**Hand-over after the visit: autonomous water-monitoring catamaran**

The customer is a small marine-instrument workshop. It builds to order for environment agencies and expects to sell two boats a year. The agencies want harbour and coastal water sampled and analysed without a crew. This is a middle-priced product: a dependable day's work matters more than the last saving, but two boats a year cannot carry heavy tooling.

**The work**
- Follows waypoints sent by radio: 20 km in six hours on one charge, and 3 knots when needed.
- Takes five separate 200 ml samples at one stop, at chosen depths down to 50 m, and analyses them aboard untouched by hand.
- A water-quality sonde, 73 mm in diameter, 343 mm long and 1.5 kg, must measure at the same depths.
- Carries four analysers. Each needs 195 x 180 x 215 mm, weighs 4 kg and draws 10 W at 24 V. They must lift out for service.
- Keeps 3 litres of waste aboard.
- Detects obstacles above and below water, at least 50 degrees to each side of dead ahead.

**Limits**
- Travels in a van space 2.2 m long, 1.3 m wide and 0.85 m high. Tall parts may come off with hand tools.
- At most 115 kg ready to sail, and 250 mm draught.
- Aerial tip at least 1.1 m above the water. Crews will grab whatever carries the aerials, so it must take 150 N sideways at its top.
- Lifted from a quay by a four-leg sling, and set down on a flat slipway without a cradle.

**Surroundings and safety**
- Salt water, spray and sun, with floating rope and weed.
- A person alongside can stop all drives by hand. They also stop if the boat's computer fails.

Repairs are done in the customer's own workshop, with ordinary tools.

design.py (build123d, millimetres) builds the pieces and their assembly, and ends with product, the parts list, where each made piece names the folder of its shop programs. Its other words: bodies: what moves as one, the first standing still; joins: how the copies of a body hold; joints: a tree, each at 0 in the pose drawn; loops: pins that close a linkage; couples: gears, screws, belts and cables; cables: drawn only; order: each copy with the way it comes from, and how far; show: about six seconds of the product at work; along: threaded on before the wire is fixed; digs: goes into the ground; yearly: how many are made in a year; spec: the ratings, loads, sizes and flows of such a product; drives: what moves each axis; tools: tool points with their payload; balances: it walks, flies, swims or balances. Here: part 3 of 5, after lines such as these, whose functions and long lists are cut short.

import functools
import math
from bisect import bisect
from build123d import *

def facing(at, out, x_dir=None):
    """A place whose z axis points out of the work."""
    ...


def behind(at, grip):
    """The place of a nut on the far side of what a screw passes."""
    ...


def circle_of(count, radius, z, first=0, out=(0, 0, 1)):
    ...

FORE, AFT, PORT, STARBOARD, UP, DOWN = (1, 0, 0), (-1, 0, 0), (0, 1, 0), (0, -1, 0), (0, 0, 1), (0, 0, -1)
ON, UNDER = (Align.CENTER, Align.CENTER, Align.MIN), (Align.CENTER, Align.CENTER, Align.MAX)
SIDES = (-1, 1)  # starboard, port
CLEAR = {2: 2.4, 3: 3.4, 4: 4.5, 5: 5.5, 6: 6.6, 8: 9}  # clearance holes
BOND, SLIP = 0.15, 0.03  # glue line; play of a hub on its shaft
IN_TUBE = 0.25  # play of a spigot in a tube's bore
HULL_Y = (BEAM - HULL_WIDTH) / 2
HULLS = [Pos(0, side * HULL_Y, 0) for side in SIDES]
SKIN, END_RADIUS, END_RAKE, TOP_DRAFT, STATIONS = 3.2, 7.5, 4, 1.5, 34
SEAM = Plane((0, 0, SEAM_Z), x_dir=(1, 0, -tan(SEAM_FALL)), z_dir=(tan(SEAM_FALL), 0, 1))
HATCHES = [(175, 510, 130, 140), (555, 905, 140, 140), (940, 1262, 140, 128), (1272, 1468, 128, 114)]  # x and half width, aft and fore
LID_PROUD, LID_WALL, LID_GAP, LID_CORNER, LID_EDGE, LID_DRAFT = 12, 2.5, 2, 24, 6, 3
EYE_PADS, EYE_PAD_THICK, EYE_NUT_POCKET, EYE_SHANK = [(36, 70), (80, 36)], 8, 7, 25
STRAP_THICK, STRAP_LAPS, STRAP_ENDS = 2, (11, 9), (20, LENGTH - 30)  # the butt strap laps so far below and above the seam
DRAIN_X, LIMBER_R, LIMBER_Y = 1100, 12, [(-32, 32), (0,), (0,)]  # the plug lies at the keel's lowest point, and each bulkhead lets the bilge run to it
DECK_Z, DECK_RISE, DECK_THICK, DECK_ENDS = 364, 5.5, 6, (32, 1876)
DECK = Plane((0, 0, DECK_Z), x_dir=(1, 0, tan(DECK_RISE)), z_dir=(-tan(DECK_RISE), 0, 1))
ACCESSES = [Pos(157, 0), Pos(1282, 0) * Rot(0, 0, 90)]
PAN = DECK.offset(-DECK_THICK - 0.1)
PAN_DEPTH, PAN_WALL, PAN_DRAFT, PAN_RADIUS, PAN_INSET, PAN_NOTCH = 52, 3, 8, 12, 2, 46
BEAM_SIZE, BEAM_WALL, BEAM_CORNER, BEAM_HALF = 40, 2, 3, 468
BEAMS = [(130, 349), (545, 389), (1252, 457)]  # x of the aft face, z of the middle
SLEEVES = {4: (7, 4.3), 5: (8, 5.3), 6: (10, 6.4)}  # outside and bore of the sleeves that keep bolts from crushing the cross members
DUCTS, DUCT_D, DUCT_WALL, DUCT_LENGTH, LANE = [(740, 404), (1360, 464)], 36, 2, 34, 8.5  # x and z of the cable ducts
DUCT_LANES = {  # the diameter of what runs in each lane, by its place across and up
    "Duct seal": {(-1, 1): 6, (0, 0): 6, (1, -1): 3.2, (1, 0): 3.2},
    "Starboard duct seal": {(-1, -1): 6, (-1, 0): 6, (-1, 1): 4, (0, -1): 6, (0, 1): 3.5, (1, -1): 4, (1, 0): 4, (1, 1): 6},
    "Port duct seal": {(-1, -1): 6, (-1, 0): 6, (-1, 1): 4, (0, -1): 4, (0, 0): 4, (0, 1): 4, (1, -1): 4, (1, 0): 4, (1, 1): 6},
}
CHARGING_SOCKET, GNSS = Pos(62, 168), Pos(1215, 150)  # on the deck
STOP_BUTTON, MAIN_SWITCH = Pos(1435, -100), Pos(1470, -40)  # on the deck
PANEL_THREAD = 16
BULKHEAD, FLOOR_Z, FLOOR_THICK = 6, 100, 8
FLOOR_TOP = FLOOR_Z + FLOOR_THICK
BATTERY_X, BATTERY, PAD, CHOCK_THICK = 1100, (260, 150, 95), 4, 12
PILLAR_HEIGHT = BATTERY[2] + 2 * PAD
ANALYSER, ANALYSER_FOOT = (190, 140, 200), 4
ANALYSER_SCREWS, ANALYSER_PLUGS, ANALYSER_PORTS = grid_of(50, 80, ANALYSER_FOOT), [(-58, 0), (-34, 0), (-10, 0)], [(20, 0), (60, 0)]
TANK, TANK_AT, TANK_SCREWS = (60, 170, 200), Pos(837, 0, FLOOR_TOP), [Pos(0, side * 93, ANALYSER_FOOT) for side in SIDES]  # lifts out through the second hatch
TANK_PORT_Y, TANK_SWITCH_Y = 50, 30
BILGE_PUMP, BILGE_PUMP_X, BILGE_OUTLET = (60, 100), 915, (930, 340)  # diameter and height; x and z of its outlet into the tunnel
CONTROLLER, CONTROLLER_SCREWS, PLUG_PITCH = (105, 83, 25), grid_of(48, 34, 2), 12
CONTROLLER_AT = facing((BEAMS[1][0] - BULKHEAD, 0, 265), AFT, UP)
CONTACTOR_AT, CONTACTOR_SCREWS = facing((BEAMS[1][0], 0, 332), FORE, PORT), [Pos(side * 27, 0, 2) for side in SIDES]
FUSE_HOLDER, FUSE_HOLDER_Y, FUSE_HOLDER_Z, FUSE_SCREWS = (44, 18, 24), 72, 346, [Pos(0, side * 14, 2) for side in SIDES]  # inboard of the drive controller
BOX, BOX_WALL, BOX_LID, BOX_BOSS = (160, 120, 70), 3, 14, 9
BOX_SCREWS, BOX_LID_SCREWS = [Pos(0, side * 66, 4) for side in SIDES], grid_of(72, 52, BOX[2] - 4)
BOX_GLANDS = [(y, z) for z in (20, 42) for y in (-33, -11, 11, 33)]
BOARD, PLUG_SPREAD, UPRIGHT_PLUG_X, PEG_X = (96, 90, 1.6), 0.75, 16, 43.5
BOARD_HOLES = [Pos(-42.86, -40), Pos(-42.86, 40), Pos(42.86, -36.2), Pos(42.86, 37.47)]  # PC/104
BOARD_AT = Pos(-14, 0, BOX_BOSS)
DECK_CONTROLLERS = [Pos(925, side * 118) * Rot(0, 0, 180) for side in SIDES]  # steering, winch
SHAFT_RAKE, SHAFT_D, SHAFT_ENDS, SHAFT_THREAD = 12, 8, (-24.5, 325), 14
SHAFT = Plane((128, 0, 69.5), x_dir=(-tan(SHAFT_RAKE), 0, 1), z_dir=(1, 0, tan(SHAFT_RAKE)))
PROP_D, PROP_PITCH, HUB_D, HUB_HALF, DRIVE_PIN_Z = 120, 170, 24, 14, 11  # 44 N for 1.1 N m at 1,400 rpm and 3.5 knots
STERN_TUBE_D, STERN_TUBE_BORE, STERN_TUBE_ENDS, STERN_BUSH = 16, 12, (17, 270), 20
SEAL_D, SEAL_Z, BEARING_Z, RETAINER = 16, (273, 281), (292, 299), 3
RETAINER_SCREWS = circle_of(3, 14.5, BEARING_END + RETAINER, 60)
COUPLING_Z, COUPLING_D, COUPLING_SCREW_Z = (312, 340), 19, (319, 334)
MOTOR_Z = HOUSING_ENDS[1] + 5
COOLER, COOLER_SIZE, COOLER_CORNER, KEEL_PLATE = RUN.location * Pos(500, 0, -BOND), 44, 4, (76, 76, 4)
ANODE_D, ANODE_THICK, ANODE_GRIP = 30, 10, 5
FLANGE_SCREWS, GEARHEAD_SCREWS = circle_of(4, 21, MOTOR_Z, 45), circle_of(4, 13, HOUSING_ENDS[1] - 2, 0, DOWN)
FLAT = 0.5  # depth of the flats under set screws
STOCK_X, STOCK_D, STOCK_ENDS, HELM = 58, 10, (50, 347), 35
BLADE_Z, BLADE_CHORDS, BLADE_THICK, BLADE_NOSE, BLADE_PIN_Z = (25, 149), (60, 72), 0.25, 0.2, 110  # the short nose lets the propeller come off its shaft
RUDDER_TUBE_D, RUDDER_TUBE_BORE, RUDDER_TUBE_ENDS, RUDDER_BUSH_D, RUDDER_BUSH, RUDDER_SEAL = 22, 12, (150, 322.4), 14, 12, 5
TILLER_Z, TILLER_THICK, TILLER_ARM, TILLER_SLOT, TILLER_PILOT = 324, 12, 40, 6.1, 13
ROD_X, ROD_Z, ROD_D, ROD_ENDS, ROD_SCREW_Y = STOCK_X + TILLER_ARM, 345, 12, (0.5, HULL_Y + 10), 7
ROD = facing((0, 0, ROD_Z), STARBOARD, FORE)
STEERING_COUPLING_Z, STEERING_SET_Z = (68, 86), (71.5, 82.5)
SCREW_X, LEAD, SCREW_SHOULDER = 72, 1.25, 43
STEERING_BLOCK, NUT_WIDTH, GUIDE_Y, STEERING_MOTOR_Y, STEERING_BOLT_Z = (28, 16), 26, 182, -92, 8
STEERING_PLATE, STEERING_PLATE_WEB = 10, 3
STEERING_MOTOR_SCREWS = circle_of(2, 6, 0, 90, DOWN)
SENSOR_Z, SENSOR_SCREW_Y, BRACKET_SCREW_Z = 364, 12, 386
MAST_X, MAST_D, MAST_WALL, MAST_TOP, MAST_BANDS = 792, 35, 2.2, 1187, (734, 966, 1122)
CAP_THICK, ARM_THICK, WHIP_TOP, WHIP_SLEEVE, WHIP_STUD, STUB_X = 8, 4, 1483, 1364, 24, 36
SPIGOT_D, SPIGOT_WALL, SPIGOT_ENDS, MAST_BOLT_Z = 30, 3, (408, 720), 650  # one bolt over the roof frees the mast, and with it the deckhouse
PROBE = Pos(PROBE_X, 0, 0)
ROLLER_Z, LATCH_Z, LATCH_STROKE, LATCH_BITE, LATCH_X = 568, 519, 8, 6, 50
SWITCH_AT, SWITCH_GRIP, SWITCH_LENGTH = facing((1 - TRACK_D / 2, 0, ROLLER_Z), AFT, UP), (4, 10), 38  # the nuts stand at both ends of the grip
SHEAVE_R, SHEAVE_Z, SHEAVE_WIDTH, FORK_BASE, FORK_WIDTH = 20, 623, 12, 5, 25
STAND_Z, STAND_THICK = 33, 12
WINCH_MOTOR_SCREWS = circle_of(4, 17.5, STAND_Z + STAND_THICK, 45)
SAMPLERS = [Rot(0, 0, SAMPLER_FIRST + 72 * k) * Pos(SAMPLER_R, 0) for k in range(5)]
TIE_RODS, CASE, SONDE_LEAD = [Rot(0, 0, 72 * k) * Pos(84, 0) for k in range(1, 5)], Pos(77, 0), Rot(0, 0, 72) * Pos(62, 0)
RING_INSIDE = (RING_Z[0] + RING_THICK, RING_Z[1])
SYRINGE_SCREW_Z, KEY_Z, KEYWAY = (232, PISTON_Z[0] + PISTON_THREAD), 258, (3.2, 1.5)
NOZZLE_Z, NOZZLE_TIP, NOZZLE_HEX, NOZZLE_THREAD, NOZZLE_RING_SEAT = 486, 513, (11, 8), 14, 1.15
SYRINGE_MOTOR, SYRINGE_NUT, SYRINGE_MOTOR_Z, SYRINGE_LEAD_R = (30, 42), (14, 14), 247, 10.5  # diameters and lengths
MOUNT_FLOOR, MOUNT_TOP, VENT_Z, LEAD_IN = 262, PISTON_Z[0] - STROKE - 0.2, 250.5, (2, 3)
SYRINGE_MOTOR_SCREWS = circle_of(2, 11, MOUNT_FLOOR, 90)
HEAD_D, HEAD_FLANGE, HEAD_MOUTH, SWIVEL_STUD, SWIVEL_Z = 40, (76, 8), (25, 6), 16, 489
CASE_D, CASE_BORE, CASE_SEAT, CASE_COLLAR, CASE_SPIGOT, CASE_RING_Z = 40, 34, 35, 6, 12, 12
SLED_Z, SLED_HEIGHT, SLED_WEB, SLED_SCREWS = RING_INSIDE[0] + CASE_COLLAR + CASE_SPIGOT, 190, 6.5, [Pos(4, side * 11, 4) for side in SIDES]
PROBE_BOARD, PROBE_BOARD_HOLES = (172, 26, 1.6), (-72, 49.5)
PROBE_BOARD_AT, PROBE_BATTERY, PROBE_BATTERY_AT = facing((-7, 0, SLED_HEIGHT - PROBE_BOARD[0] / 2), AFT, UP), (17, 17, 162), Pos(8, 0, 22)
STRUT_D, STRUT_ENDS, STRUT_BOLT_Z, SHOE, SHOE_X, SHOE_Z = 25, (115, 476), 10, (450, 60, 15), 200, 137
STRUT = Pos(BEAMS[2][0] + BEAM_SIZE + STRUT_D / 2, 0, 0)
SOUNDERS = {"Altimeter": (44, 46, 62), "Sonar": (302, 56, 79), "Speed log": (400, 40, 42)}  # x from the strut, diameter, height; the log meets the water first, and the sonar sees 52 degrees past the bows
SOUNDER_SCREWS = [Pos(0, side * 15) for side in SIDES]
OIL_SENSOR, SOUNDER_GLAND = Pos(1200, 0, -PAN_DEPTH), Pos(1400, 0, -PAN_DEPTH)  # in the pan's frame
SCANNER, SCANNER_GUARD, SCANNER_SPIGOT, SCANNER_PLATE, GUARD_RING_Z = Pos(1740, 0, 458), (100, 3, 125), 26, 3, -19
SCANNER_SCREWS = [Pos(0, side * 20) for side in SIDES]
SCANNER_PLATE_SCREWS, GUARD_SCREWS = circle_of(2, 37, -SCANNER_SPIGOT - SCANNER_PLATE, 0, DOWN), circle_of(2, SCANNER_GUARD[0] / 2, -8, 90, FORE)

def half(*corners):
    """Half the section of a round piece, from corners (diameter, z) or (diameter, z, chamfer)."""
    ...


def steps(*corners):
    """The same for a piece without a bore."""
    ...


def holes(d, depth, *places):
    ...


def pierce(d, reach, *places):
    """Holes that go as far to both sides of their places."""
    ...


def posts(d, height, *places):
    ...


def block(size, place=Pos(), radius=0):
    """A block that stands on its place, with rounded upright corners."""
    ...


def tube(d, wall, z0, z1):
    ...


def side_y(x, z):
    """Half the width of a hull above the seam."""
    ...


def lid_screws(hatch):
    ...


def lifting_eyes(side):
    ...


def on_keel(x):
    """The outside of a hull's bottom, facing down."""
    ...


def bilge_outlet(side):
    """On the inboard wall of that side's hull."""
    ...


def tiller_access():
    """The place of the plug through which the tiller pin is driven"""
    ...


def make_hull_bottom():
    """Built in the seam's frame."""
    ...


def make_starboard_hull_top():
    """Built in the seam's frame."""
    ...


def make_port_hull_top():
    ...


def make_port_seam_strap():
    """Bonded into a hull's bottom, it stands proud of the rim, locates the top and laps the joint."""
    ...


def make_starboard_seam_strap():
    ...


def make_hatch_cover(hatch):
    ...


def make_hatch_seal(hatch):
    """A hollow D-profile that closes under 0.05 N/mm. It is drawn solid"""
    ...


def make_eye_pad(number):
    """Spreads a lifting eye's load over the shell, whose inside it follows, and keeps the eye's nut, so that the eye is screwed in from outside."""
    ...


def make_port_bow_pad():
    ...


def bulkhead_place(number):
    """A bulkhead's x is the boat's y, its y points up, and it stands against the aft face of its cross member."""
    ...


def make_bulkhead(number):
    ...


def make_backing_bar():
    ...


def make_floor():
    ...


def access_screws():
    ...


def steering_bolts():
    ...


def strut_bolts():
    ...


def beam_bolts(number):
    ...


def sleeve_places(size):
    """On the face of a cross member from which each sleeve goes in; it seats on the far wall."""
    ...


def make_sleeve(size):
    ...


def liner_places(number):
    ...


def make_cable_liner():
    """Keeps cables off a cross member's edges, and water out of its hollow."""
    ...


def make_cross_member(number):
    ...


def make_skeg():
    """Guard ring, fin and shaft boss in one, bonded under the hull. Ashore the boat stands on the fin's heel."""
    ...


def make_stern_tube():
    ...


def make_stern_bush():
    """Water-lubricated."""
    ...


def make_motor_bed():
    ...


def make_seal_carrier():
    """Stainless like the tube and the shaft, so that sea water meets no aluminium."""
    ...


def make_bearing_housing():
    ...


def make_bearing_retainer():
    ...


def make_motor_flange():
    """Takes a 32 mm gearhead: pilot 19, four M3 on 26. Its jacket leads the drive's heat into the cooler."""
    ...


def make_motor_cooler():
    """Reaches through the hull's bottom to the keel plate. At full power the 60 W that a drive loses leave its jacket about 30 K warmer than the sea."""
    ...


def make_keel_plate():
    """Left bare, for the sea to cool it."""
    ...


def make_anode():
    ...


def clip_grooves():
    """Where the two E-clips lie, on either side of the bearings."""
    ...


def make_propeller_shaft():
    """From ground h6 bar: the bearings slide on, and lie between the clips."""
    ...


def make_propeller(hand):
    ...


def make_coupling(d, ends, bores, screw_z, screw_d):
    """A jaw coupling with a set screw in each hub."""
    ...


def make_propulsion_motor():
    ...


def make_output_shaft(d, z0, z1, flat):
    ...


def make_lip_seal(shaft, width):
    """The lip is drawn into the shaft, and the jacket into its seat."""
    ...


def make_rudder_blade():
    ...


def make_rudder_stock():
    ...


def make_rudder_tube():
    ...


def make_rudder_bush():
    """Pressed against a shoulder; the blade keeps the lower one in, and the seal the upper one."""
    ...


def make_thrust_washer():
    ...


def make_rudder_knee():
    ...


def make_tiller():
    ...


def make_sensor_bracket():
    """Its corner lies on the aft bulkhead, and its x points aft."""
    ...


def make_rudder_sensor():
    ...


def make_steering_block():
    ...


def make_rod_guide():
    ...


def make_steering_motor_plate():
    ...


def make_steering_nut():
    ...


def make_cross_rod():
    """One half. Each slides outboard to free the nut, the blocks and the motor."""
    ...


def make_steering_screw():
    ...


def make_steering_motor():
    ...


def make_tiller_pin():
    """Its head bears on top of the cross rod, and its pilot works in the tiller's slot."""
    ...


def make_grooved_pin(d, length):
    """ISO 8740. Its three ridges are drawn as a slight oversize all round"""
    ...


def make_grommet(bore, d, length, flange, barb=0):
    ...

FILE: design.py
def make_sled():
    """Carries the probe's board on one side and its battery on the other."""
    with BuildPart() as part:
        Cylinder(CASE_BORE / 2 - 0.8, SLED_SCREWS[0].position.Z, align=ON)
        pierce(CLEAR[3], 6, *SLED_SCREWS)
        with Locations((PROBE_BOARD_AT.position.X + SLED_WEB / 2, 0, 0)):
            Box(SLED_WEB, 28, SLED_HEIGHT, align=ON)
        with BuildSketch(Plane.YZ.offset(-10)):  # way for the harness
            Polygon((-4.5, 0), (4.5, 0), (4.5, 11), (0, 16), (-4.5, 11), align=None)
        extrude(amount=15, mode=Mode.SUBTRACT)
        holes(2.3, SLED_WEB - 1, *[PROBE_BOARD_AT * Pos(x, 0) for x in PROBE_BOARD_HOLES])  # blind, so that no screw meets the cells
    return part.part


def make_probe_battery():
    with BuildPart() as part:
        block(PROBE_BATTERY, radius=7.5)
    return part.part


def make_probe_board():
    with BuildPart() as part:
        block(PROBE_BOARD)
        pierce(3.2, 3, *[Pos(x, 0) for x in PROBE_BOARD_HOLES])
    return part.part


# ================================================================ sensors under the deck

def shoe_bolt():
    return facing((0, SHOE[1] / 2, SHOE_Z + SHOE[2] / 2), PORT)


def make_strut():
    with BuildPart() as part:
        posts(STRUT_D, STRUT_ENDS[1] - STRUT_ENDS[0], Pos(0, 0, STRUT_ENDS[0]))
        pierce(CLEAR[5], 80, shoe_bolt(), *[STRUT.inverse() * at for at in strut_bolts()])
        holes(5, 20, facing((0, 0, STRUT_ENDS[0]), DOWN))
    return part.part


def make_shoe():
    with BuildPart() as part:
        with BuildSketch(Plane.XY.offset(SHOE_Z)):
            with Locations((SHOE_X, 0)):
                RectangleRounded(*SHOE[:2], 18)
        extrude(amount=SHOE[2])
        under = Pos(0, 0, SHOE_Z)
        pierce(STRUT_D + 0.25, 20, under)
        pierce(CLEAR[5], 80, shoe_bolt())
        for x, _, _ in SOUNDERS.values():
            pierce(12, 20, under * Pos(x, 0))
            pierce(CLEAR[4], 20, *[under * Pos(x, 0) * at for at in SOUNDER_SCREWS])
    return part.part


def make_hanging_sensor(d, height, plug):
    """A round instrument that hangs from z = 0 on two M4 screws, with its plug between them."""
    with BuildPart() as part:
        revolve(steps((d - 6, -height, 4), (d - 6, -0.55 * height), (d, -0.55 * height + 3), (d, 0, 1), (10, 0), (10, plug)), Axis.Z)
        holes(4, 12, *SOUNDER_SCREWS)
    return part.part


def make_scanner_mount():
    d, wall, _ = SCANNER_GUARD
    spigot, root, (low, high) = d - 2 * wall - 0.5, d - 2 * wall - 5.6, (GUARD_RING_Z + side * 2.3 for side in SIDES)
    with BuildPart() as part:
        revolve(steps((spigot, -SCANNER_SPIGOT, 0.8), (spigot, low), (root, low), (root, high), (spigot, high), (spigot, 0), (d, 0), (d, 40)), Axis.Z)
        split(bisect_by=Plane(SCANNER.inverse() * PAN.offset(-PAN_DEPTH - BOND).location), keep=Keep.BOTTOM)
        pierce(14, 40, Pos())
        pierce(9, 5, *[at * Pos(0, 0, -SCANNER_SPIGOT) for at in SCANNER_SCREWS])
        holes(3.4, 18, *SCANNER_PLATE_SCREWS)
        holes(2.3, 12, *GUARD_SCREWS)
    return part.part


def make_scanner_plate():
    with BuildPart() as part:
        Cylinder(45, SCANNER_PLATE, align=UNDER)
        pierce(14, 5, Pos())
        pierce(CLEAR[4], 40, *SCANNER_SCREWS, *SCANNER_PLATE_SCREWS)
    return part.part


def make_scanner_guard():
    """Its screws lie above the O-ring."""
    d, wall, height = SCANNER_GUARD
    with BuildPart() as part:
        add(tube(d, wall, -height, 0))
        holes(CLEAR[3], 2 * wall, *GUARD_SCREWS)
    return part.part


def make_guard_cap():
    d, wall, _ = SCANNER_GUARD
    with BuildPart() as part:
        revolve(steps((d, -5, 3), (d, 0), (d - 2 * wall - IN_TUBE, 0), (d - 2 * wall - IN_TUBE, 5, 0.8)), Axis.Z)
    return part.part


def make_scanner():
    with BuildPart() as part:
        block((60, 60, 42), Pos(0, 0, -42), 4)
        revolve(steps((46, -87, 2), (46, -76), (42, -76), (52, -50), (54, -50), (54, -42)), Axis.Z)
        posts(10, 8, Pos())
        holes(4, 8, *SCANNER_SCREWS)
    return part.part


# ================================================================ electrics and instruments

def make_battery():
    with BuildPart() as part:
        block(BATTERY, radius=8)
        posts(16, 12, *[facing((x, BATTERY[1] / 2, 60), PORT) for x in (-20, 20)])
        posts(10, 12, *[facing((x, BATTERY[1] / 2, z), PORT) for x, z in ((0, 60), (0, 30))])
    return part.part


def make_pillar():
    with BuildPart() as part:
        with BuildSketch():
            RegularPolygon(4, 6, major_radius=False)
        extrude(amount=PILLAR_HEIGHT)
        posts(4, FLOOR_THICK, Pos(0, 0, -FLOOR_THICK))
        holes(4, 12, Pos(0, 0, PILLAR_HEIGHT))
    return part.part


def make_analyser():
    """Plugs for supply, data and an alarm contact, and ports for sample and waste, stand on its lid."""
    length, width, height = ANALYSER
    with BuildPart() as part:
        block((length - 70, width + 36, ANALYSER_FOOT), radius=6)
        block((length, width, height - 20), radius=8)
        block((length + 3, width + 3, 20), Pos(0, 0, height - 20), 9)
        posts(14, 14, *[Pos(*at, height) for at in ANALYSER_PLUGS])
        posts(8, 14, *[Pos(*at, height) for at in ANALYSER_PORTS])
        pierce(CLEAR[4], 4, *ANALYSER_SCREWS)
    return part.part


def make_waste_tank():
    length, width, height = TANK
    with BuildPart() as part:
        block((length - 20, width + 30, ANALYSER_FOOT), radius=5)
        block(TANK, radius=14)
        posts(36, 14, Pos(0, 0, height))
        posts(8, 10, *[Pos(0, side * TANK_PORT_Y, height) for side in SIDES], Pos(-14, TANK_SWITCH_Y, height))
        pierce(CLEAR[4], 4, *TANK_SCREWS)
    return part.part


def make_bilge_pump():
    """It stands on its strainer; hose and lead leave its top."""
    d, height = BILGE_PUMP
    with BuildPart() as part:
        revolve(steps((d, 0, 1), (d, 18), (d - 6, 22), (d - 6, height, 3)), Axis.Z)
        pierce(6, 5, *circle_of(12, d / 2, 6, 0, FORE))
        posts(12, 16, Pos(12, 0, height))
        posts(8, 6, Pos(-12, 0, height))
    return part.part


def make_skin_fitting():
    with BuildPart() as part:
        revolve(half((9, -30), (12, -30, 0.6), (12, -16), (PANEL_THREAD, -16, 0.6), (PANEL_THREAD, 0), (26, 0), (26, 3, 1.5), (9, 3)), Axis.Z)
    return part.part


def make_controller(plugs):
    """Keyed plugs stand on its +x end."""
    length, width, height = CONTROLLER
    with BuildPart() as part:
        block((length, width, 2), radius=3)
        block((length - 18, width, height), radius=2)
        for k in range(plugs):
            block((14, 10, 12), Pos(length / 2 - 3, (k - (plugs - 1) / 2) * PLUG_PITCH, 7))
        pierce(CLEAR[3], 3, *CONTROLLER_SCREWS)
    return part.part


def make_contactor():
    with BuildPart() as part:
        block((64, 22, 2), radius=4)
        revolve(steps((40, 0), (40, 50, 2)), Axis.Z)
        posts(8, 10, *[Pos(side * 10, 0, 50) for side in SIDES], Pos(0, 12, 50))
        pierce(CLEAR[3], 3, *CONTACTOR_SCREWS)
    return part.part


def make_fuse_holder():
    """The cable enters one end and leaves the other; the cap pulls off the top."""
    length, width, height = FUSE_HOLDER
    with BuildPart() as part:
        block((12, width + 18, 2), radius=3)
        block((length, width, height - 6), radius=3)
        block((length - 16, width - 4, height), radius=3)
        pierce(CLEAR[3], 3, *FUSE_SCREWS)
    return part.part


def make_box():
    """IP67; the glands stand on its +x end."""
    length, width, height = BOX
    top = height - BOX_LID
    with BuildPart() as part:
        block((30, width + 22, 4), radius=4)
        block((length, width, top), radius=6)
        with Locations((0, 0, BOX_WALL)):
            Box(length - 2 * BOX_WALL, width - 2 * BOX_WALL, top, align=ON, mode=Mode.SUBTRACT)
        corners = [Pos(at.position.X, at.position.Y) for at in BOX_LID_SCREWS]
        bosses = [BOARD_AT * at for at in BOARD_HOLES]
        posts(12, top, *corners)
        posts(7, BOX_BOSS, *[at * Pos(0, 0, -BOX_BOSS) for at in bosses])
        posts(16, 14, *[facing((length / 2, y, z), FORE) for y, z in BOX_GLANDS])
        pierce(9, 16, *[facing((length / 2, y, z), FORE) for y, z in BOX_GLANDS])
        holes(4, 12, *[at * Pos(0, 0, top) for at in corners])
        holes(3, 7.5, *bosses)
        pierce(CLEAR[3], 5, *BOX_SCREWS)
    return part.part


def make_box_lid():
    length, width, height = BOX
    low = height - BOX_LID
    with BuildPart() as part:
        block((length, width, BOX_LID), Pos(0, 0, low), 6)
        with Locations((0, 0, low)):
            Box(length - 30, width - 2 * BOX_WALL, BOX_LID - BOX_WALL, align=ON, mode=Mode.SUBTRACT)
        pierce(CLEAR[4], 12, *BOX_LID_SCREWS)
        holes(8.5, 5, *[at * Pos(0, 0, 5) for at in BOX_LID_SCREWS])
    return part.part


def make_power_board():
    with BuildPart() as part:
        block(BOARD)
        pierce(3.2, 3, *BOARD_HOLES)
        pierce(3, 3, *[Pos(PEG_X, PLUG_SPREAD * y) for y, _ in BOX_GLANDS[:2]])  # pegs of the two bus plugs
    return part.part


def make_board_stack():
    """Two PC/104 boards on 15 mm spacers, with their chips, bus connector and edge plugs."""
    thick = BOARD[2]
    with BuildPart() as part:
        for z in (0, thick + 15):
            block(BOARD, Pos(0, 0, z))
            block((26, 26, 4), Pos(-4, 10, z + thick))
            block((18, 10, 2), Pos(-4, -20, z + thick))
            block((10, 60, 11), Pos(BOARD[0] / 2 - 5, 0, z + thick))
        block((6, 62, 15), Pos(-34, 0, thick))
        posts(6, 15, *[at * Pos(0, 0, thick) for at in BOARD_HOLES])
        pierce(3.2, 20, *BOARD_HOLES)
    return part.part


def make_panel_part(*outline):
    """A fitting with a solid M16 stud under z = 0."""
    with BuildPart() as part:
        revolve(steps((PANEL_THREAD, -16, 0.6), (PANEL_THREAD, 0), *outline), Axis.Z)
    return part.part


def make_sounder_gland():
    with BuildPart() as part:
        revolve(half((12, -14), (PANEL_THREAD, -14, 0.6), (PANEL_THREAD, 0), (23, 0), (23, 14, 3), (12, 14)), Axis.Z)
    return part.part


def make_whip():
    sleeve, top = (z - MAST_TOP - CAP_THICK - ARM_THICK for z in (WHIP_SLEEVE, WHIP_TOP))
    with BuildPart() as part:
        revolve(steps((10, -WHIP_STUD, 0.8), (10, 0), (18, 0), (18, 30), (14, 45), (11, sleeve), (4, sleeve + 10), (3, top, 0.5)), Axis.Z)
    return part.part


def make_stub_antenna():
    with BuildPart() as part:
        revolve(steps((6, -10, 0.5), (6, 0), (10, 0), (10, 25), (8, 30), (6, 100, 1.5)), Axis.Z)
    return part.part


def make_mast_band():
    with BuildPart() as part:
        add(tube(MAST_D + 3, 1.5, -4, 4))
        block((6, 8, 9), Pos(-MAST_D / 2 - 3.5, 0, -4.5))
    return part.part


def make_eye_bolt(d, shank):
    """The eye of DIN 580 on a long shank."""
    ring, collar = 1.75 * d, 2.5 * d
    with BuildPart() as part:
        revolve(steps((d, -shank, 0.1 * d), (d, 0), (collar, 0), (collar, 0.4 * d), (1.2 * d, 0.8 * d)), Axis.Z)
        with Locations(facing((0, 0, ring + 0.7 * d), PORT)):
            Torus(ring, d / 2)
    return part.part


def make_rivet_nut():
    """Its tall head stops the hatch cover when the seal is squeezed, and its closed end keeps the water out."""
    top = LID_PROUD - LID_WALL - 0.3
    with BuildPart() as part:
        revolve(half((0, -10), (6, -10, 0.4), (6, 0.05), (9, 0.05), (9, top), (4, top), (4, -4), (0, -4)), Axis.Z)
    return part.part


def make_plug(d):
    with BuildPart() as part:
        revolve(steps((d, -14, 0.6), (d, 0), (24, 0), (24, 2.5, 1.5)), Axis.Z)
        extrude(key_socket(6, 2.5), -5, mode=Mode.SUBTRACT)
    return part.part


# ================================================================ standard parts

KEYS = {2: 1.5, 3: 2.5, 4: 3, 5: 4, 6: 5}
CAP_HEADS = {2: 3.8, 3: 5.5, 4: 7, 5: 8.5, 6: 10}
BUTTON_HEADS = {3: (5.7, 1.65), 4: (7.6, 2.2), 5: (9.5, 2.75)}
PAN_HEADS = {2.9: (5.5, 2.4), 4.2: (8, 3.5)}
NUTS = {"ISO10511": {4: (7, 3.2, 5), 5: (8, 4.7, 6.2), 8: (13, 6.8, 9.2)}, "ISO4035": {6: (10, 3.2, 3.2), 8: (13, 4, 4), 10: (16, 5, 5), 12: (18, 6, 6), 16: (24, 8, 8)}}  # across flats, hexagon, overall
WASHERS = {4: (4.3, 9, 0.8), 5: (5.3, 10, 1), 6: (6.4, 12, 1.6)}
CLINCH_NUTS = {4: (7.9, 5.4), 5: (8.7, 6.4)}
BEARINGS = {"608": (8, 12.5, 22, 7), "6001": (12, 17.1, 28, 8), "696": (6, 8.9, 15, 5), "624": (4, 6.9, 13, 5)}  # bore, inner ring, outside, width


def key_socket(flats, z):
    with BuildSketch(Plane.XY.offset(z)) as sketch:
        RegularPolygon(flats / 2, 6, major_radius=False)
    return sketch.sketch


@functools.cache
def standard(designation, ring=None):
    """A standard part from its designation; ring is "inner" or "outer" for one ring of a bearing."""
    kind, size = designation.split()
    d, length = (*map(float, size.lstrip("M").split("x")), None)[:2]
    with BuildPart() as part:
        if kind == "ISO4762":
            revolve(steps((d, -length, 0.1 * d), (d, 0), (CAP_HEADS[d], 0), (CAP_HEADS[d], d, 0.1 * d)), Axis.Z)
            extrude(key_socket(KEYS[d], d), -0.55 * d, mode=Mode.SUBTRACT)
        elif kind in ("ISO7380", "TAPPING"):
            head, height = (BUTTON_HEADS if kind == "ISO7380" else PAN_HEADS)[d]
            tip = [(d, -length, 0.1 * d)] if kind == "ISO7380" else [(0.2 * d, -length), (d, 0.8 * d - length)]
            revolve(steps(*tip, (d, 0), (head, 0), (head, 0.2 * height), (0.85 * head, 0.6 * height), (0.5 * head, height)), Axis.Z)
            extrude(key_socket(0.4 * head / 1.2, height), -0.6 * height, mode=Mode.SUBTRACT)
        elif kind in ("ISO4026", "ROD"):
            revolve(steps((d, -length, 0.12 * d), (d, 0)), Axis.Z)
            if kind == "ISO4026":
                extrude(key_socket(d / 2, 0), -0.39 * length, mode=Mode.SUBTRACT)
        elif kind in NUTS:
            flats, hexagon, height = NUTS[kind][d]
            extrude(key_socket(flats, 0), hexagon)
            posts(0.93 * flats, height, Pos())
            pierce(d, height, Pos())
        elif kind == "ISO7089":
            bore, outside, thick = WASHERS[d]
            revolve(half((bore, 0), (outside, 0), (outside, thick), (bore, thick)), Axis.Z)
        elif kind == "CLINCH":
            body, shank = CLINCH_NUTS[d]
            revolve(half((d, -0.9), (shank, -0.9), (shank, 0), (body, 0), (body, 2), (d, 2)), Axis.Z)
        elif kind == "DIN6799":
            revolve(half((d, 0), (2 * d, 0), (2 * d, 0.9), (d, 0.9)), Axis.Z)
            Box(2 * d, 0.84 * d, 2, align=(Align.MIN, Align.CENTER, Align.MIN), mode=Mode.SUBTRACT)
        elif kind == "INSERT":
            revolve(half((d, -length), (d + 1, -length), (d + 1, 0), (d, 0)), Axis.Z)
        elif kind == "MAGNET":
            revolve(steps((d, 0, 0.25), (d, length, 0.25)), Axis.Z)
        elif kind == "ORING":
            Torus((d + length) / 2, length / 2)
        elif kind == "BEARING":
            bore, race, outside, width = BEARINGS[size]
            low, high = {"inner": (bore, race), "outer": (race + 0.2, outside), None: (bore, outside)}[ring]
            revolve(half((low, 0), (high, 0), (high, width), (low, width)), Axis.Z)
    return part.part


# ================================================================ what is made and what is bought

BLACK, SAND, CREAM, TAN = "#1d1b1e paint", "#a89263 paint", "#dcd6c6 paint", "#d8b77e paint"
ALLOY, SHEET, STEEL, POM = "aluminium 6061-T6", "aluminium 5052-H32", "stainless steel 316", "acetal (POM)"
PVC = ("PVC", "#3a3d42 plastic")

MADE = {
    "Hull bottom": ("ABS", SAND), "Starboard hull top": ("ABS", BLACK), "Port hull top": ("ABS", BLACK), "Deck": ("ABS", BLACK), "Pan": ("ABS", BLACK), "Deckhouse": ("ABS", "#2a2524 paint"),
    **dict.fromkeys(["Stern hatch", "Second hatch", "Third hatch", "Bow hatch"], ("ABS", CREAM)),
    **dict.fromkeys(["Aft bulkhead", "Middle bulkhead", "Fore bulkhead", "Floor", "Battery chock"], ("ABS", "#55585c plastic")), "Access cover": ("ABS", BLACK),
    **dict.fromkeys(["Skeg", "Motor bed", "Rudder blade", "Rudder knee", "Entry column", "Sled", "Scanner mount", "Mast step", "Funnel",
                     "Stern pad", "Starboard bow pad", "Port bow pad", "Deck wedge"], ("ASA", "black plastic")),
    **dict.fromkeys(["Aft cross member", "Middle cross member", "Fore cross member", "Backing bar", "Bearing housing", "Bearing retainer", "Motor flange", "Rudder tube", "Tiller",
                     "Steering motor plate", "Sheave fork", "Winch stand", "Winch cheek", "Strut", "Motor cooler", "Mast spigot"], (ALLOY, "aluminium")),
    **dict.fromkeys(["Analyser tray", "Sensor bracket", "Starboard frame side", "Port frame side", "Dock plate", "Cleat", "Antenna arm", "Line keeper", "Scanner plate", "Keel plate"], (SHEET, "aluminium")),
    **dict.fromkeys(["Stern tube", "Propeller shaft", "Rudder stock", "Cross rod", "Drum shaft", "Winch pinion", "Nozzle", "Seal carrier", "Line guide", "Lower ring"], (STEEL, "stainless steel")),
    **dict.fromkeys(["Rudder bush", "Thrust washer", "Steering block", "Rod guide", "Steering nut", "Sheave", "Drum", "Winch wheel", "Probe head"], (POM, "white plastic")),
    **dict.fromkeys(["Cable duct", "Cable liner", "Well", "Upper ring", "Barrel", "Barrel cap", "Piston", "Sampler base", "Case cap", "Shoe", "Guard cap"], PVC),
    "Mast": (ALLOY, "#f1eee2 paint"), "Mast cap": ("PVC", "black plastic"), "Stern bush": ("phosphor bronze", "bronze"), "Scanner guard": ("acrylic", "clear"), "Case tube": ("PVC", "clear"),
    **dict.fromkeys(["Battery pad", "Deckhouse gasket", "Access gasket"], ("foam", "black foam")), "Power board": ("FR4", "green plastic"), "Probe board": ("FR4", "green plastic"),
}
STANDARD = {
    "Access insert": "INSERT M3x4", "Access screw": "ISO7380 M3x10", "Hatch screw": "ISO7380 M4x12", "Eye nut": "ISO10511 M8", "Drain nut": "ISO4035 M12", "Hull nut": "ISO4035 M16x1.5", "Beam bolt": "ISO4762 M6x60", "Beam washer": "ISO7089 M6",
    "Shaft bearing inner": "BEARING 608", "Shaft bearing outer": "BEARING 608", "Shaft clip": "DIN6799 7", "Retainer screw": "ISO4762 M3x10", "Flange screw": "ISO4762 M3x12",
    "Gearhead screw": "ISO4762 M3x12", "Coupling screw": "ISO4026 M4x5", "Propeller nut": "ISO10511 M8", "Anode screw": "ISO4762 M5x20",
    "Tiller screw": "ISO4026 M5x8", "Rudder magnet": "MAGNET 6x3", "Sensor screw": "ISO4762 M3x8", "Bracket screw": "ISO4762 M3x8",
    "Steering bolt": "ISO4762 M4x55", "Steering bearing inner": "BEARING 696", "Steering bearing outer": "BEARING 696", "Steering set screw": "ISO4026 M3x5",
    "Steering motor screw": "ISO4762 M2x6", "Rod screw": "ISO4762 M4x16", "Frame bolt": "ISO4762 M5x50", "Frame nut": "ISO10511 M5", "Frame clinch nut": "CLINCH M5", "Dock screw": "ISO4762 M5x10",
    "Column screw": "TAPPING 4.2x19", "Fork screw": "TAPPING 4.2x19", "Keeper screw": "TAPPING 4.2x13", "Sheave nut": "ISO10511 M5", "Unit screw": "ISO4762 M3x6", "Valve nut": "ISO4035 M12x1", "Switch nut": "ISO4035 M8x1", "Guide nut": "ISO4035 M10",
    "Stand screw": "ISO4762 M5x16", "Drum bearing inner": "BEARING 6001", "Drum bearing outer": "BEARING 6001", "Winch motor screw": "ISO7380 M4x20", "Pinion screw": "ISO4026 M5x8",
    "Mast bolt": "ISO4762 M5x45", "Mast nut": "ISO10511 M5", "Stub nut": "ISO4035 M6", "Cleat screw": "ISO7380 M4x16", "Cleat nut": "ISO10511 M4", "Cleat clinch nut": "CLINCH M4",
    "Deckhouse screw": "ISO7380 M4x10", "Deckhouse eye nut": "ISO10511 M5", "Panel nut": "ISO4035 M16x1.5",
    "Tie rod": "ROD M5x278", "Tie nut": "ISO10511 M5", "Head screw": "ISO7380 M5x20", "Head washer": "ISO7089 M5", "Roller": "BEARING 624", "Roller washer": "ISO7089 M4", "Roller screw": "ISO7380 M4x16",
    "Piston ring": "ORING 35.5x2.5", "Nozzle ring": "ORING 6x1.5", "Syringe motor screw": "ISO4762 M3x20", "Case ring": "ORING 31x2.5",
    "Sled screw": "ISO4762 M3x10", "Probe board screw": "TAPPING 2.9x6.5", "Guard ring": "ORING 88x3.5", "Guard screw": "TAPPING 2.9x13", "Scanner plate screw": "TAPPING 4.2x16",
    "Strut bolt": "ISO4762 M5x75", "Strut nut": "ISO10511 M5", "Shoe bolt": "ISO4762 M5x70", "Shoe nut": "ISO10511 M5", "Sounder screw": "ISO4762 M4x25", "Oil sensor screw": "ISO4762 M4x12", "Scanner screw": "ISO4762 M4x10",
    "Tray screw": "ISO4762 M4x10", "Floor screw": "ISO4762 M4x12", "Analyser screw": "ISO4762 M4x8", "Controller screw": "ISO4762 M3x8", "Contactor screw": "ISO4762 M3x8", "Holder screw": "ISO4762 M3x8",
    "Box screw": "ISO4762 M3x10", "Lid screw": "ISO4762 M4x20", "Stack screw": "ISO4762 M3x25", "Board screw": "ISO4762 M3x8",
}
GROOVED_PINS = {"Drive pin": (3, 18), "Blade pin": (3, 16), "Drum pin": (4, 35), "Piston key": (3, 16)}
PITCHES = {2: 0.4, 3: 0.5, 4: 0.7, 5: 0.8, 6: 1, 8: 1.25, 10: 1.5, 12: 1.75, 16: 1.5}
HATCH_NAMES, BULKHEAD_NAMES = ["Stern hatch", "Second hatch", "Third hatch", "Bow hatch"], ["Aft bulkhead", "Middle bulkhead", "Fore bulkhead"]
BEAM_NAMES = ["Aft cross member", "Middle cross member", "Fore cross member"]
BOX_BOARDS = ["Power board", "Radio modem", "Obstacle computer", "Positioning module", "Supervisor"]


def threads(d, depth, *places, male=False, pitch=None):
    """Threads that run from each place into the work."""
    return [{"male": male, "d": d, "pitch": pitch or PITCHES[d], "from": list(at.position), "to": list((at * Pos(0, 0, -depth)).position)} for at in places]


def unit(name, grams, finish, *thread_lists, material=None):
    found = [thread for some in thread_lists for thread in some]
    return {"bought": name, "grams": grams, "finish": finish, **({"threads": found} if found else {}), **({"material": material} if material else {})}


def moving_unit(name, fixed, moving):
    """The fixed and the moving part of one unit."""
    return {piece: unit(name, *rest) for piece, *rest in (fixed, moving)}


def coupling_threads(d, screw_d, zs):
    return threads(screw_d, d / 2 - 2, *[facing((d / 2, 0, z), FORE) for z in zs])


PANEL_STUD = threads(PANEL_THREAD, 14, Pos(), male=True)
BOUGHT = {
    **moving_unit("brushless motor 24 V 200 W, 30 mm, with Hall sensors and 12:1 high-speed planetary gearhead",
                  ("Propulsion motor", 500, "black steel", threads(3, 7, *[at * Pos(0, 0, -7) for at in GEARHEAD_SCREWS])), ("Propulsion output", 7, "steel")),
    **moving_unit("sealed brushless motor 24 V 15 W, 16 mm, with encoder and 16:1 planetary gearhead",
                  ("Steering motor", 70, "black steel", threads(2, 4.5, *STEERING_MOTOR_SCREWS)), ("Steering output", 1.3, "steel")),
    **moving_unit("sealed brushless motor 24 V 70 W, 40 mm, with encoder, power-off brake and 53:1 planetary gearhead",
                  ("Winch motor", 950, "black steel", threads(4, 10, *[at * Pos(0, 0, -STAND_THICK) for at in WINCH_MOTOR_SCREWS])), ("Winch output", 45, "steel")),
    **moving_unit("submersible hollow-shaft DC motor 12 V 3 W, 30 mm, with encoder, gearhead and running nut M8",
                  ("Syringe motor", 120, "stainless steel", threads(3, 7, *[at * Pos(0, 0, SYRINGE_MOTOR_Z - MOUNT_FLOOR) for at in SYRINGE_MOTOR_SCREWS])),
                  ("Syringe nut", 12, "bronze", threads(8, SYRINGE_NUT[1] - 0.1, Pos(0, 0, SYRINGE_MOTOR_Z - 0.1)))),
    **moving_unit("sealed solenoid bolt 24 V 6 W with return spring", ("Latch solenoid", 140, "black steel"), ("Latch bolt", 12, "stainless steel")),
    **moving_unit("stainless ball-bearing swivel with M8 stud", ("Swivel body", 14, "stainless steel", threads(8, SWIVEL_STUD, Pos(), male=True)), ("Swivel eye", 3, "stainless steel")),
    "Starboard propeller": unit(f"propeller {PROP_D} x {PROP_PITCH}, three blades, right hand", 150, "bronze", material="bronze"),
    "Port propeller": unit(f"propeller {PROP_D} x {PROP_PITCH}, three blades, left hand", 150, "bronze", material="bronze"),
    "Shaft coupling": unit("jaw coupling 19 x 28, bores 8 and 6", 18, "aluminium", coupling_threads(COUPLING_D, 4, COUPLING_SCREW_Z)),
    "Steering coupling": unit("jaw coupling 14 x 18, bores 6 and 3", 7, "aluminium", coupling_threads(14, 3, STEERING_SET_Z)),
    "Steering screw": unit("stainless lead screw M8 x 1.25 with turned ends", 38, "stainless steel", threads(8, 2 * SCREW_SHOULDER, Pos(0, 0, SCREW_SHOULDER), male=True)),
    "Syringe screw": unit("stainless lead screw M8 x 1.25 with a keyway", 65, "stainless steel", threads(8, SYRINGE_SCREW_Z[1] - SYRINGE_SCREW_Z[0], Pos(0, 0, SYRINGE_SCREW_Z[1]), male=True)),
    "Lip seal": unit("shaft seal 8 x 16 x 7 NBR", 2, "black rubber", material="rubber NBR"),
    "Rudder seal": unit("shaft seal 10 x 16 x 4 NBR", 1, "black rubber", material="rubber NBR"),
    "Sheave axle": unit(f"stainless shoulder screw ISO 7379 6 x {FORK_WIDTH}, M5", 9, "stainless steel", threads(5, 9.5, Pos(), male=True)),
    "Tiller pin": unit(f"stainless socket screw M8 with a pilot point 6 x {TILLER_PILOT}", 14, "stainless steel", threads(8, ROD_D + 1, Pos(), male=True)),
    **{name: unit(f"stainless grooved pin ISO 8740 {d} x {length}", round(0.0062 * d * d * length, 1), "stainless steel") for name, (d, length) in GROOVED_PINS.items()},
    "Drain valve": unit("duckbill drain valve for a 10 mm hole", 1, "black rubber", material="rubber EPDM"),
    **{name: unit(f"split cable seal, 16 long, for a 32 mm bore, cored for {len(lanes)} cables", 13, "black rubber", material="rubber EPDM") for name, lanes in DUCT_LANES.items()},
    **dict.fromkeys(["Starboard seam strap", "Port seam strap"], unit(f"ABS strip {sum(STRAP_LAPS)} x {STRAP_THICK}, bent in warm", 80, "#55585c plastic", material="ABS")),
    "Anode": unit(f"zinc button anode {ANODE_D} x {ANODE_THICK}", 40, "zinc"),
    "Bilge pump": unit("automatic bilge pump 24 V 12 W with water sensor, alarm contact and non-return valve", 200, "#c0281e plastic"),
    "Skin fitting": unit("nylon skin fitting M16 with seal and 9 mm hose tail", 6, "black plastic", PANEL_STUD, material="PA6"),
    "Access plug": unit("nylon blanking plug M16 with seal", 4, "black plastic", PANEL_STUD, material="PA6"),
    "Line eyelet": unit("polished ceramic line eyelet 12 x 3 x 6", 2, "#f1eee2 plastic", material="ceramic"),
    "Rudder sensor": unit("Hall-effect angle sensor 5 V, potted", 20, "black plastic", threads(3, 8, *[Pos(0, side * SENSOR_SCREW_Y) for side in SIDES])),
    "Rod grommet": unit("wiper grommet 12 x 18", 3, "black rubber", material="rubber EPDM"),
    "Mast boot": unit("grommet 33 x 41", 8, "black rubber", material="rubber EPDM"),
    "Roof socket": unit("coaxial bulkhead socket IP67 for a 10 mm hole", 12, "stainless steel"),
    **{f"{name} seal": unit("self-adhesive hollow EPDM D-profile 10 x 12", 45, "black rubber", material="rubber EPDM") for name in HATCH_NAMES},
    "Rivet nut": unit("closed stainless spacer rivet nut M4", 5, "stainless steel", threads(4, 13, Pos(0, 0, 9))),
    "Lifting eye": unit(f"stainless eye bolt M8 x {EYE_SHANK}", 58, "stainless steel", threads(8, EYE_SHANK, Pos(), male=True)),
    "Deckhouse eye": unit("stainless eye bolt M5 x 12", 14, "stainless steel", threads(5, 12, Pos(), male=True)),
    "Drain plug": unit("nylon drain plug M12 with seal", 4, "white plastic", threads(12, 14, Pos(), male=True), material="PA6"),
    **{f"M{size} sleeve": unit(f"aluminium spacer {d} x {bore} x {BEAM_SIZE - BEAM_WALL}", round(0.08 * (d ** 2 - bore ** 2), 1), "aluminium") for size, (d, bore) in SLEEVES.items()},
    "Pillar": unit("aluminium hexagon pillar M4, 103 long", 15, "aluminium", threads(4, FLOOR_THICK, Pos(), male=True), threads(4, 12, Pos(0, 0, PILLAR_HEIGHT))),
    "Battery": unit("lithium-polymer battery 25.9 V 35 Ah with protection board, thermistor, remote on/off input, charge input, and outlets fused at 30 A, 7.5 A and, always live, 2 A", 7000, "#27408b plastic"),
    "Analyser": unit("water analyser module 24 V 10 W (mercury, chromium, cadmium or hydrocarbons)", 4000, "#c9ccd0 paint"),
    "Waste tank": unit("polyethylene tank 2 l with feet, float switch and vented cap", 235, "#e8e8e0 plastic", material="HDPE"),
    "Drive controller": unit("brushless motor controller 70 V 10 A, 25 A for 1 s, CAN", 330, "#30343a paint"),
    "Axis controller": unit("potted brushless motor controller 50 V 5 A, 10 A for 1 s, CAN, with brake and solenoid outputs", 240, "#30343a paint"),
    "Contactor": unit("sealed contactor 50 A, coil 12 V 2 W", 190, "black plastic"),
    "Fuse holder": unit("sealed in-line holder with a blade fuse 32 V 10 A and through terminals for the other cores", 25, "black plastic"),
    "Box": unit("IP67 enclosure 160 x 120 x 70 with PC/104 bosses and eight cable glands", 230, "#b8bcc0 plastic", threads(4, 12, *[at * Pos(0, 0, 4 - BOX_LID) for at in BOX_LID_SCREWS]),
                threads(3, 7.5, *[BOARD_AT * at for at in BOARD_HOLES]), material="PC"),
    "Box lid": unit("enclosure lid 160 x 120 with foamed seal", 90, "#b8bcc0 plastic", material="PC"),
    "Supervisor": unit("PC/104 computer 520 MHz 5 V 3.5 W with CAN, probe radio and wireless LAN", 300, "green plastic"),
    "Obstacle computer": unit("PC/104 computer 5 V 6 W with Ethernet and serial ports", 300, "green plastic"),
    "Positioning module": unit("PC/104 satellite receiver and controller 5 V 3.5 W", 160, "green plastic"),
    "Radio modem": unit("PC/104 radio modem 434 MHz 5 V 1.5 W", 140, "green plastic"),
    "Stop button": unit("emergency stop button IP67, two break contacts", 45, "#c0281e plastic", PANEL_STUD),
    "Main switch": unit("two-pole key switch IP67", 40, "stainless steel", PANEL_STUD),
    "Charging socket": unit("charging socket IP68 with cap", 40, "stainless steel", PANEL_STUD),
    "Satellite antenna": unit("satellite antenna with compass 5 V", 90, "#d8c398 plastic", PANEL_STUD),
    "Sounder gland": unit("three-way cable gland M16", 12, "black plastic", PANEL_STUD),
    "Whip antenna": unit("whip antenna 434 MHz", 70, "#f1eee2 plastic", threads(10, WHIP_STUD, Pos(), male=True)),
    "Stub antenna": unit("flexible wireless LAN antenna", 15, "black plastic", threads(6, 10, Pos(), male=True)),
    "Mast band": unit("cable tie 8 mm", 2, "black plastic", material="PA6"),
    "Inlet valve": unit("self-closing inlet valve for a 5 mm stem, PEEK, M12 x 1", 8, "#c8b48c plastic", threads(12, 20, Pos(0, 0, 20), male=True, pitch=1)),
    "Valve seal": unit("lip seal 5 x 9 x 4 FKM", 0.2, "black rubber", material="rubber FKM"),
    "Valve driver": unit("potted CAN output module 24 V with twelve 1 A outputs and a counter input", 100, "#30343a paint"),
    "Dock charger": unit("potted inductive charger 24 V 5 W", 20, "black plastic"),
    "Dock switch": unit("inductive proximity switch 24 V, M8 x 1, range 4 mm", 15, "stainless steel", threads(8, SWITCH_LENGTH - 6, Pos(0, 0, SWITCH_LENGTH - 6), male=True, pitch=1)),
    "Inlet selector": unit("five-way solenoid valve manifold 24 V 3 W", 160, "#c8b48c plastic"),
    "Sample pump": unit("peristaltic pump 24 V 5 W with flowmeter", 210, "#3c6eb4 plastic"),
    "Outlet selector": unit("four-way solenoid valve manifold 24 V 3 W", 130, "#c8b48c plastic"),
    "Line": unit("braided high-modulus polyethylene line 1.5 mm x 55 m, 2 kN", 75, "#e8d24a plastic", material="fabric"),
    "Sonde": unit("multiparameter water-quality sonde 73 x 343 without battery tube, RS-232, 7 to 15 V 1 W", 1500, "#2c5aa0 plastic"),
    "Penetrator": unit("potted six-way cable penetrator M10 with O-ring", 15, "#c0281e paint", threads(10, 16, Pos(), male=True)),
    "Charging receiver": unit("potted inductive receiver 15 V 4 W, M10 with O-ring", 20, "black plastic", threads(10, 16, Pos(), male=True)),
    "Probe battery": unit("lithium-ion battery 11.1 V 1.2 Ah, 4 A, three 17500 cells in line, with its own protection board, charger chip and thermistor", 85, "#27408b plastic"),
    "Laser scanner": unit("laser scanner 60 x 60 x 87, 270 degrees, 12 V 8 W", 370, "#e07b1e plastic", threads(4, 8, *SCANNER_SCREWS)),
    **{name: unit(text, grams, "black plastic", threads(4, 12, *SOUNDER_SCREWS)) for name, text, grams in (
        ("Speed log", "paddle-wheel log 5 V", 90), ("Altimeter", "echo sounder 12 V 1.5 W", 200), ("Sonar", "scanning sonar 56 x 79, 12 V 4 W", 330), ("Oil sensor", "optical oil sensor 24 V 2 W", 400))},
}
PLANNED_THREADS = {"Nozzle": threads(6, NOZZLE_THREAD - 2, Pos(0, 0, NOZZLE_Z - 2), male=True), "Barrel cap": threads(6, NOZZLE_THREAD + 1, Pos(0, 0, NOZZLE_Z - NOZZLE_RING_SEAT))}


# ================================================================ the boat

FLIP = Rot(180, 0, 0)
RUDDER, MAST = Pos(STOCK_X, 0, 0), Pos(MAST_X, 0, 0)
SCREW = ROD * Pos(SCREW_X, 0, 0)
STEERING_MOTOR_Z = STEERING_PLATE_WEB - STEERING_MOTOR_Y
MAST_BOLT = MAST * facing((0, MAST_D / 2, MAST_BOLT_Z), PORT)
ROLLER = PROBE * facing((-HEAD_D / 2, 0, ROLLER_Z), AFT)
CASE_CAPS = [PROBE * CASE * Pos(0, 0, RING_INSIDE[0]), PROBE * CASE * Pos(0, 0, RING_INSIDE[1]) * FLIP]
SLED = PROBE * CASE * Pos(0, 0, SLED_Z)
MASTHEAD = MAST * Pos(0, 0, MAST_TOP + CAP_THICK)
CONTROLLERS = [hull * CONTROLLER_AT for hull in HULLS] + [DECK.location * at for at in DECK_CONTROLLERS]
BATTERIES = [hull * Pos(BATTERY_X, 0, FLOOR_TOP + PAD) * Rot(0, 0, 90 + 90 * side) for hull, side in zip(HULLS, SIDES)]
PANEL_PARTS = [(DECK.location * at, DECK_THICK) for at in (STOP_BUTTON, CHARGING_SOCKET, GNSS, MAIN_SWITCH)] + [(PAN.location * SOUNDER_GLAND * FLIP, PAN_WALL)]
ROD_HALVES = [ROD * Pos(ROD_X, 0) * Rot(0, turn, 0) for turn in (0, 180)]
DUCT_PLACES = [facing((x, side * (HULL_Y - side_y(x, z) - 3), z), PORT, FORE) for side in SIDES for x, z in DUCTS]
SCANNER_BASE = SCANNER * Pos(0, 0, -SCANNER_SPIGOT - SCANNER_PLATE)
SKIN_FITTINGS, ACCESS_PLUGS = [hull * bilge_outlet(side) for hull, side in zip(HULLS, SIDES)], [hull * tiller_access() for hull in HULLS]
BILGE_PUMP_AT = behind(on_keel(BILGE_PUMP_X), SKIN + 2 * BOND)
ANODES = [*[hull * COOLER * facing((0, 0, -KEEL_PLATE[2]), DOWN) for hull in HULLS], STRUT * facing((0, 0, STRUT_ENDS[0]), DOWN)]


def at_each(piece, *places):
    return [at * piece for at in places]


def in_hulls(piece, *places):
    return [hull * at * piece for hull in HULLS for at in places]


def on_shafts(piece, *places):
    return in_hulls(piece, *[SHAFT.location * at for at in places or [Pos()]])


def in_samplers(piece, *places):
    return [PROBE * sampler * at * piece for sampler in SAMPLERS for at in places or [Pos()]]


def along(*zs):
    return [Pos(0, 0, z) for z in zs]


def bought(name):
    if name in GROOVED_PINS:
        return make_grooved_pin(*GROOVED_PINS[name])
    return standard(STANDARD[name], name.split()[-1] if name.endswith(("inner", "outer")) else None)


if __name__ == "__main__":
    covers = [make_hatch_cover(hatch) for hatch in range(len(HATCHES))]
    hatch_places = [at for hatch in range(len(HATCHES)) for at in lid_screws(hatch)]
    eyes = [hull * at for hull, side in zip(HULLS, SIDES) for at in lifting_eyes(side)]
    access_places = [DECK.location * access * at for access in ACCESSES for at in access_screws()]
    beam_places = [at for number in range(3) for at in beam_bolts(number)]
    board_stack = make_board_stack()
    assembly = Compound(children=[
        *in_hulls(make_hull_bottom(), SEAM.location),  # Hull bottom
        HULLS[0] * SEAM.location * make_starboard_hull_top(),  # Starboard hull top-1
        HULLS[1] * SEAM.location * make_port_hull_top(),  # Port hull top-1
        *in_hulls(make_starboard_seam_strap(), Pos()),  # Starboard seam strap
        *in_hulls(make_port_seam_strap(), Pos()),  # Port seam strap
        *in_hulls(covers[0], Pos()),  # Stern hatch
        *in_hulls(covers[1], Pos()),  # Second hatch
        *in_hulls(covers[2], Pos()),  # Third hatch
        HULLS[0] * covers[3],  # Bow hatch-1
        HULLS[1] * covers[3],  # Tan hatch-1
        *in_hulls(make_hatch_seal(0), Pos()),  # Stern hatch seal
        *in_hulls(make_hatch_seal(1), Pos()),  # Second hatch seal
        *in_hulls(make_hatch_seal(2), Pos()),  # Third hatch seal
        *in_hulls(make_hatch_seal(3), Pos()),  # Bow hatch seal
        *in_hulls(make_rivet_nut(), *hatch_places),  # Rivet nut
        *in_hulls(bought("Hatch screw"), *[at * Pos(0, 0, LID_PROUD + 0.17) for at in hatch_places]),  # Hatch screw
        *at_each(make_eye_bolt(8, EYE_SHANK), *eyes),  # Lifting eye
        *at_each(make_eye_pad(0), *eyes[::2]),  # Stern pad
        eyes[1] * make_eye_pad(1),  # Starboard bow pad-1
        eyes[3] * make_port_bow_pad(),  # Port bow pad-1
        *at_each(bought("Eye nut"), *[behind(at, SKIN + BOND + EYE_PAD_THICK) for at in eyes]),  # Eye nut
        *in_hulls(make_plug(12), on_keel(DRAIN_X)),  # Drain plug
        *in_hulls(bought("Drain nut"), behind(on_keel(DRAIN_X), SKIN + BOND)),  # Drain nut
        *in_hulls(make_bilge_pump(), BILGE_PUMP_AT),  # Bilge pump
        *at_each(make_skin_fitting(), *SKIN_FITTINGS),  # Skin fitting
        *at_each(make_plug(PANEL_THREAD), *ACCESS_PLUGS),  # Access plug
        *at_each(bought("Hull nut"), *[behind(at, SKIN + BOND) for at in SKIN_FITTINGS + ACCESS_PLUGS]),  # Hull nut
        *in_hulls(make_bulkhead(0), bulkhead_place(0)),  # Aft bulkhead
        *in_hulls(make_bulkhead(1), bulkhead_place(1)),  # Middle bulkhead
        *in_hulls(make_bulkhead(2), bulkhead_place(2)),  # Fore bulkhead
        *in_hulls(make_backing_bar(), *[facing((x - BULKHEAD, 0, z), AFT, PORT) for x, z in BEAMS]),  # Backing bar
        *in_hulls(make_floor(), Pos()),  # Floor
        *in_hulls(bought("Beam washer"), *beam_places),  # Beam washer
        *in_hulls(bought("Beam bolt"), *[at * Pos(0, 0, WASHERS[6][2]) for at in beam_places]),  # Beam bolt

        *on_shafts(make_skeg()),  # Skeg
        *on_shafts(make_stern_tube()),  # Stern tube
        *on_shafts(make_stern_bush(), *along(STERN_TUBE_ENDS[0])),  # Stern bush
        *on_shafts(make_motor_bed()),  # Motor bed
        *on_shafts(make_seal_carrier()),  # Seal carrier
        *on_shafts(make_bearing_housing()),  # Bearing housing
        *on_shafts(make_lip_seal(SHAFT_D, 7), *[at * FLIP for at in along(*[z + 7 for z in SEAL_Z])]),  # Lip seal
        *on_shafts(make_propeller_shaft()),  # Propeller shaft
        *on_shafts(bought("Shaft bearing inner"), *along(*BEARING_Z)),  # Shaft bearing inner
        *on_shafts(bought("Shaft bearing outer"), *along(*BEARING_Z)),  # Shaft bearing outer
        *on_shafts(bought("Shaft clip"), *along(clip_grooves()[0] + 0.05, clip_grooves()[1])),  # Shaft clip
        *on_shafts(make_bearing_retainer()),  # Bearing retainer
        *on_shafts(bought("Retainer screw"), *RETAINER_SCREWS),  # Retainer screw
        *on_shafts(make_coupling(COUPLING_D, COUPLING_Z, (SHAFT_D + SLIP, 6 + SLIP), COUPLING_SCREW_Z, 4)),  # Shaft coupling
        *on_shafts(bought("Coupling screw"), *[facing((d / 2 - FLAT + 5, 0, z), FORE) for d, z in zip((SHAFT_D, 6), COUPLING_SCREW_Z)]),  # Coupling screw
        *on_shafts(make_motor_flange()),  # Motor flange
        *in_hulls(make_motor_cooler(), COOLER),  # Motor cooler
        *in_hulls(make_keel_plate(), COOLER),  # Keel plate
        *at_each(make_anode(), *ANODES),  # Anode
        *at_each(bought("Anode screw"), *[at * Pos(0, 0, ANODE_GRIP) for at in ANODES]),  # Anode screw
        *on_shafts(bought("Flange screw"), *FLANGE_SCREWS),  # Flange screw
        *on_shafts(bought("Gearhead screw"), *GEARHEAD_SCREWS),  # Gearhead screw
        *on_shafts(make_propulsion_motor()),  # Propulsion motor
        *on_shafts(make_output_shaft(6, MOTOR_Z - 24, MOTOR_Z + 9.9, (MOTOR_Z - 24, MOTOR_Z - 10))),  # Propulsion output
        *on_shafts(bought("Drive pin"), facing((-9, 0, DRIVE_PIN_Z), FORE)),  # Drive pin
        HULLS[0] * SHAFT.location * make_propeller(1),  # Starboard propeller-1
        HULLS[1] * SHAFT.location * make_propeller(-1),  # Port propeller-1
        *on_shafts(bought("Propeller nut"), behind(Pos(), HUB_HALF)),  # Propeller nut

        *in_hulls(make_rudder_knee(), Pos()),  # Rudder knee
        *in_hulls(make_rudder_tube(), RUDDER),  # Rudder tube
        *in_hulls(make_rudder_bush(), *[RUDDER * at for at in along(RUDDER_TUBE_ENDS[0], RUDDER_TUBE_ENDS[1] - RUDDER_SEAL - RUDDER_BUSH)]),  # Rudder bush
        *in_hulls(make_lip_seal(STOCK_D, 4), RUDDER * Pos(0, 0, RUDDER_TUBE_ENDS[1] - 1) * FLIP),  # Rudder seal
        *in_hulls(make_thrust_washer(), RUDDER),  # Thrust washer
        *in_hulls(make_rudder_blade(), RUDDER),  # Rudder blade
        *in_hulls(make_rudder_stock(), RUDDER * Rot(0, 0, 180)),  # Rudder stock
        *in_hulls(bought("Blade pin"), RUDDER * facing((0, -8, BLADE_PIN_Z), PORT)),  # Blade pin
        *in_hulls(make_tiller(), RUDDER * Pos(0, 0, TILLER_Z)),  # Tiller
        *in_hulls(bought("Tiller screw"), RUDDER * facing((FLAT - STOCK_D / 2 - 8, 0, TILLER_Z + TILLER_THICK / 2), AFT)),  # Tiller screw
        *in_hulls(bought("Rudder magnet"), RUDDER * Pos(0, 0, STOCK_ENDS[1])),  # Rudder magnet
        *in_hulls(make_sensor_bracket(), Pos(BEAMS[0][0] - BULKHEAD, 0, SENSOR_Z) * Rot(0, 0, 180)),  # Sensor bracket
        *in_hulls(make_rudder_sensor(), RUDDER * Pos(0, 0, SENSOR_Z)),  # Rudder sensor
        *in_hulls(bought("Sensor screw"), *[RUDDER * Pos(0, side * SENSOR_SCREW_Y, SENSOR_Z + 2) for side in SIDES]),  # Sensor screw
        *in_hulls(bought("Bracket screw"), *[facing((BEAMS[0][0] - BULKHEAD - 2, side * SENSOR_SCREW_Y, BRACKET_SCREW_Z), AFT) for side in SIDES]),  # Bracket screw
        *in_hulls(make_tiller_pin(), Pos(ROD_X, 0, ROD_Z + ROD_D / 2)),  # Tiller pin
        *at_each(make_grommet(ROD_D - 0.2, 18.4, 9.5, 24, 2), *[facing((ROD_X, side * (HULL_Y - side_y(ROD_X, ROD_Z) + SKIN + 2.3), ROD_Z), (0, side, 0)) for side in SIDES]),  # Rod grommet
        *at_each(make_cross_rod(), *ROD_HALVES),  # Cross rod
        ROD * make_steering_nut(),  # Steering nut-1
        *at_each(bought("Rod screw"), *[Pos(ROD_X, side * ROD_SCREW_Y, ROD_Z + 12) for side in SIDES]),  # Rod screw
        *at_each(make_steering_block(), *[ROD * turn * Pos(0, 0, SCREW_SHOULDER) for turn in (Pos(), FLIP)]),  # Steering block
        *at_each(make_rod_guide(), *[ROD * turn * Pos(0, 0, GUIDE_Y) for turn in (Pos(), FLIP)]),  # Rod guide
        ROD * Pos(0, 0, -STEERING_MOTOR_Y) * make_steering_motor_plate(),  # Steering motor plate-1
        *at_each(bought("Steering bolt"), *steering_bolts()),  # Steering bolt
        SCREW * make_steering_screw(),  # Steering screw-1
        *at_each(bought("Steering bearing inner"), *[SCREW * turn * Pos(0, 0, SCREW_SHOULDER) for turn in (Pos(), FLIP)]),  # Steering bearing inner
        *at_each(bought("Steering bearing outer"), *[SCREW * turn * Pos(0, 0, SCREW_SHOULDER) for turn in (Pos(), FLIP)]),  # Steering bearing outer
        SCREW * make_coupling(14, STEERING_COUPLING_Z, (6 + SLIP, 3 + SLIP), STEERING_SET_Z, 3),  # Steering coupling-1
        *at_each(bought("Steering set screw"), *[SCREW * facing((d / 2 - FLAT + 5, 0, z), FORE) for d, z in zip((6, 3), STEERING_SET_Z)]),  # Steering set screw
        SCREW * Pos(0, 0, STEERING_MOTOR_Z) * make_steering_motor(),  # Steering motor-1
        SCREW * Pos(0, 0, STEERING_MOTOR_Z) * make_output_shaft(3, -17, 7.9, (-17, -8)),  # Steering output-1
        *at_each(bought("Steering motor screw"), *[SCREW * Pos(0, 0, -STEERING_MOTOR_Y) * at for at in STEERING_MOTOR_SCREWS]),  # Steering motor screw

        make_cross_member(0),  # Aft cross member-1
        make_cross_member(1),  # Middle cross member-1
        make_cross_member(2),  # Fore cross member-1
        *at_each(make_sleeve(4), *sleeve_places(4)),  # M4 sleeve
        *at_each(make_sleeve(5), *sleeve_places(5)),  # M5 sleeve
        *at_each(make_sleeve(6), *sleeve_places(6)),  # M6 sleeve
        *at_each(make_cable_liner(), *liner_places(0), *liner_places(2)),  # Cable liner
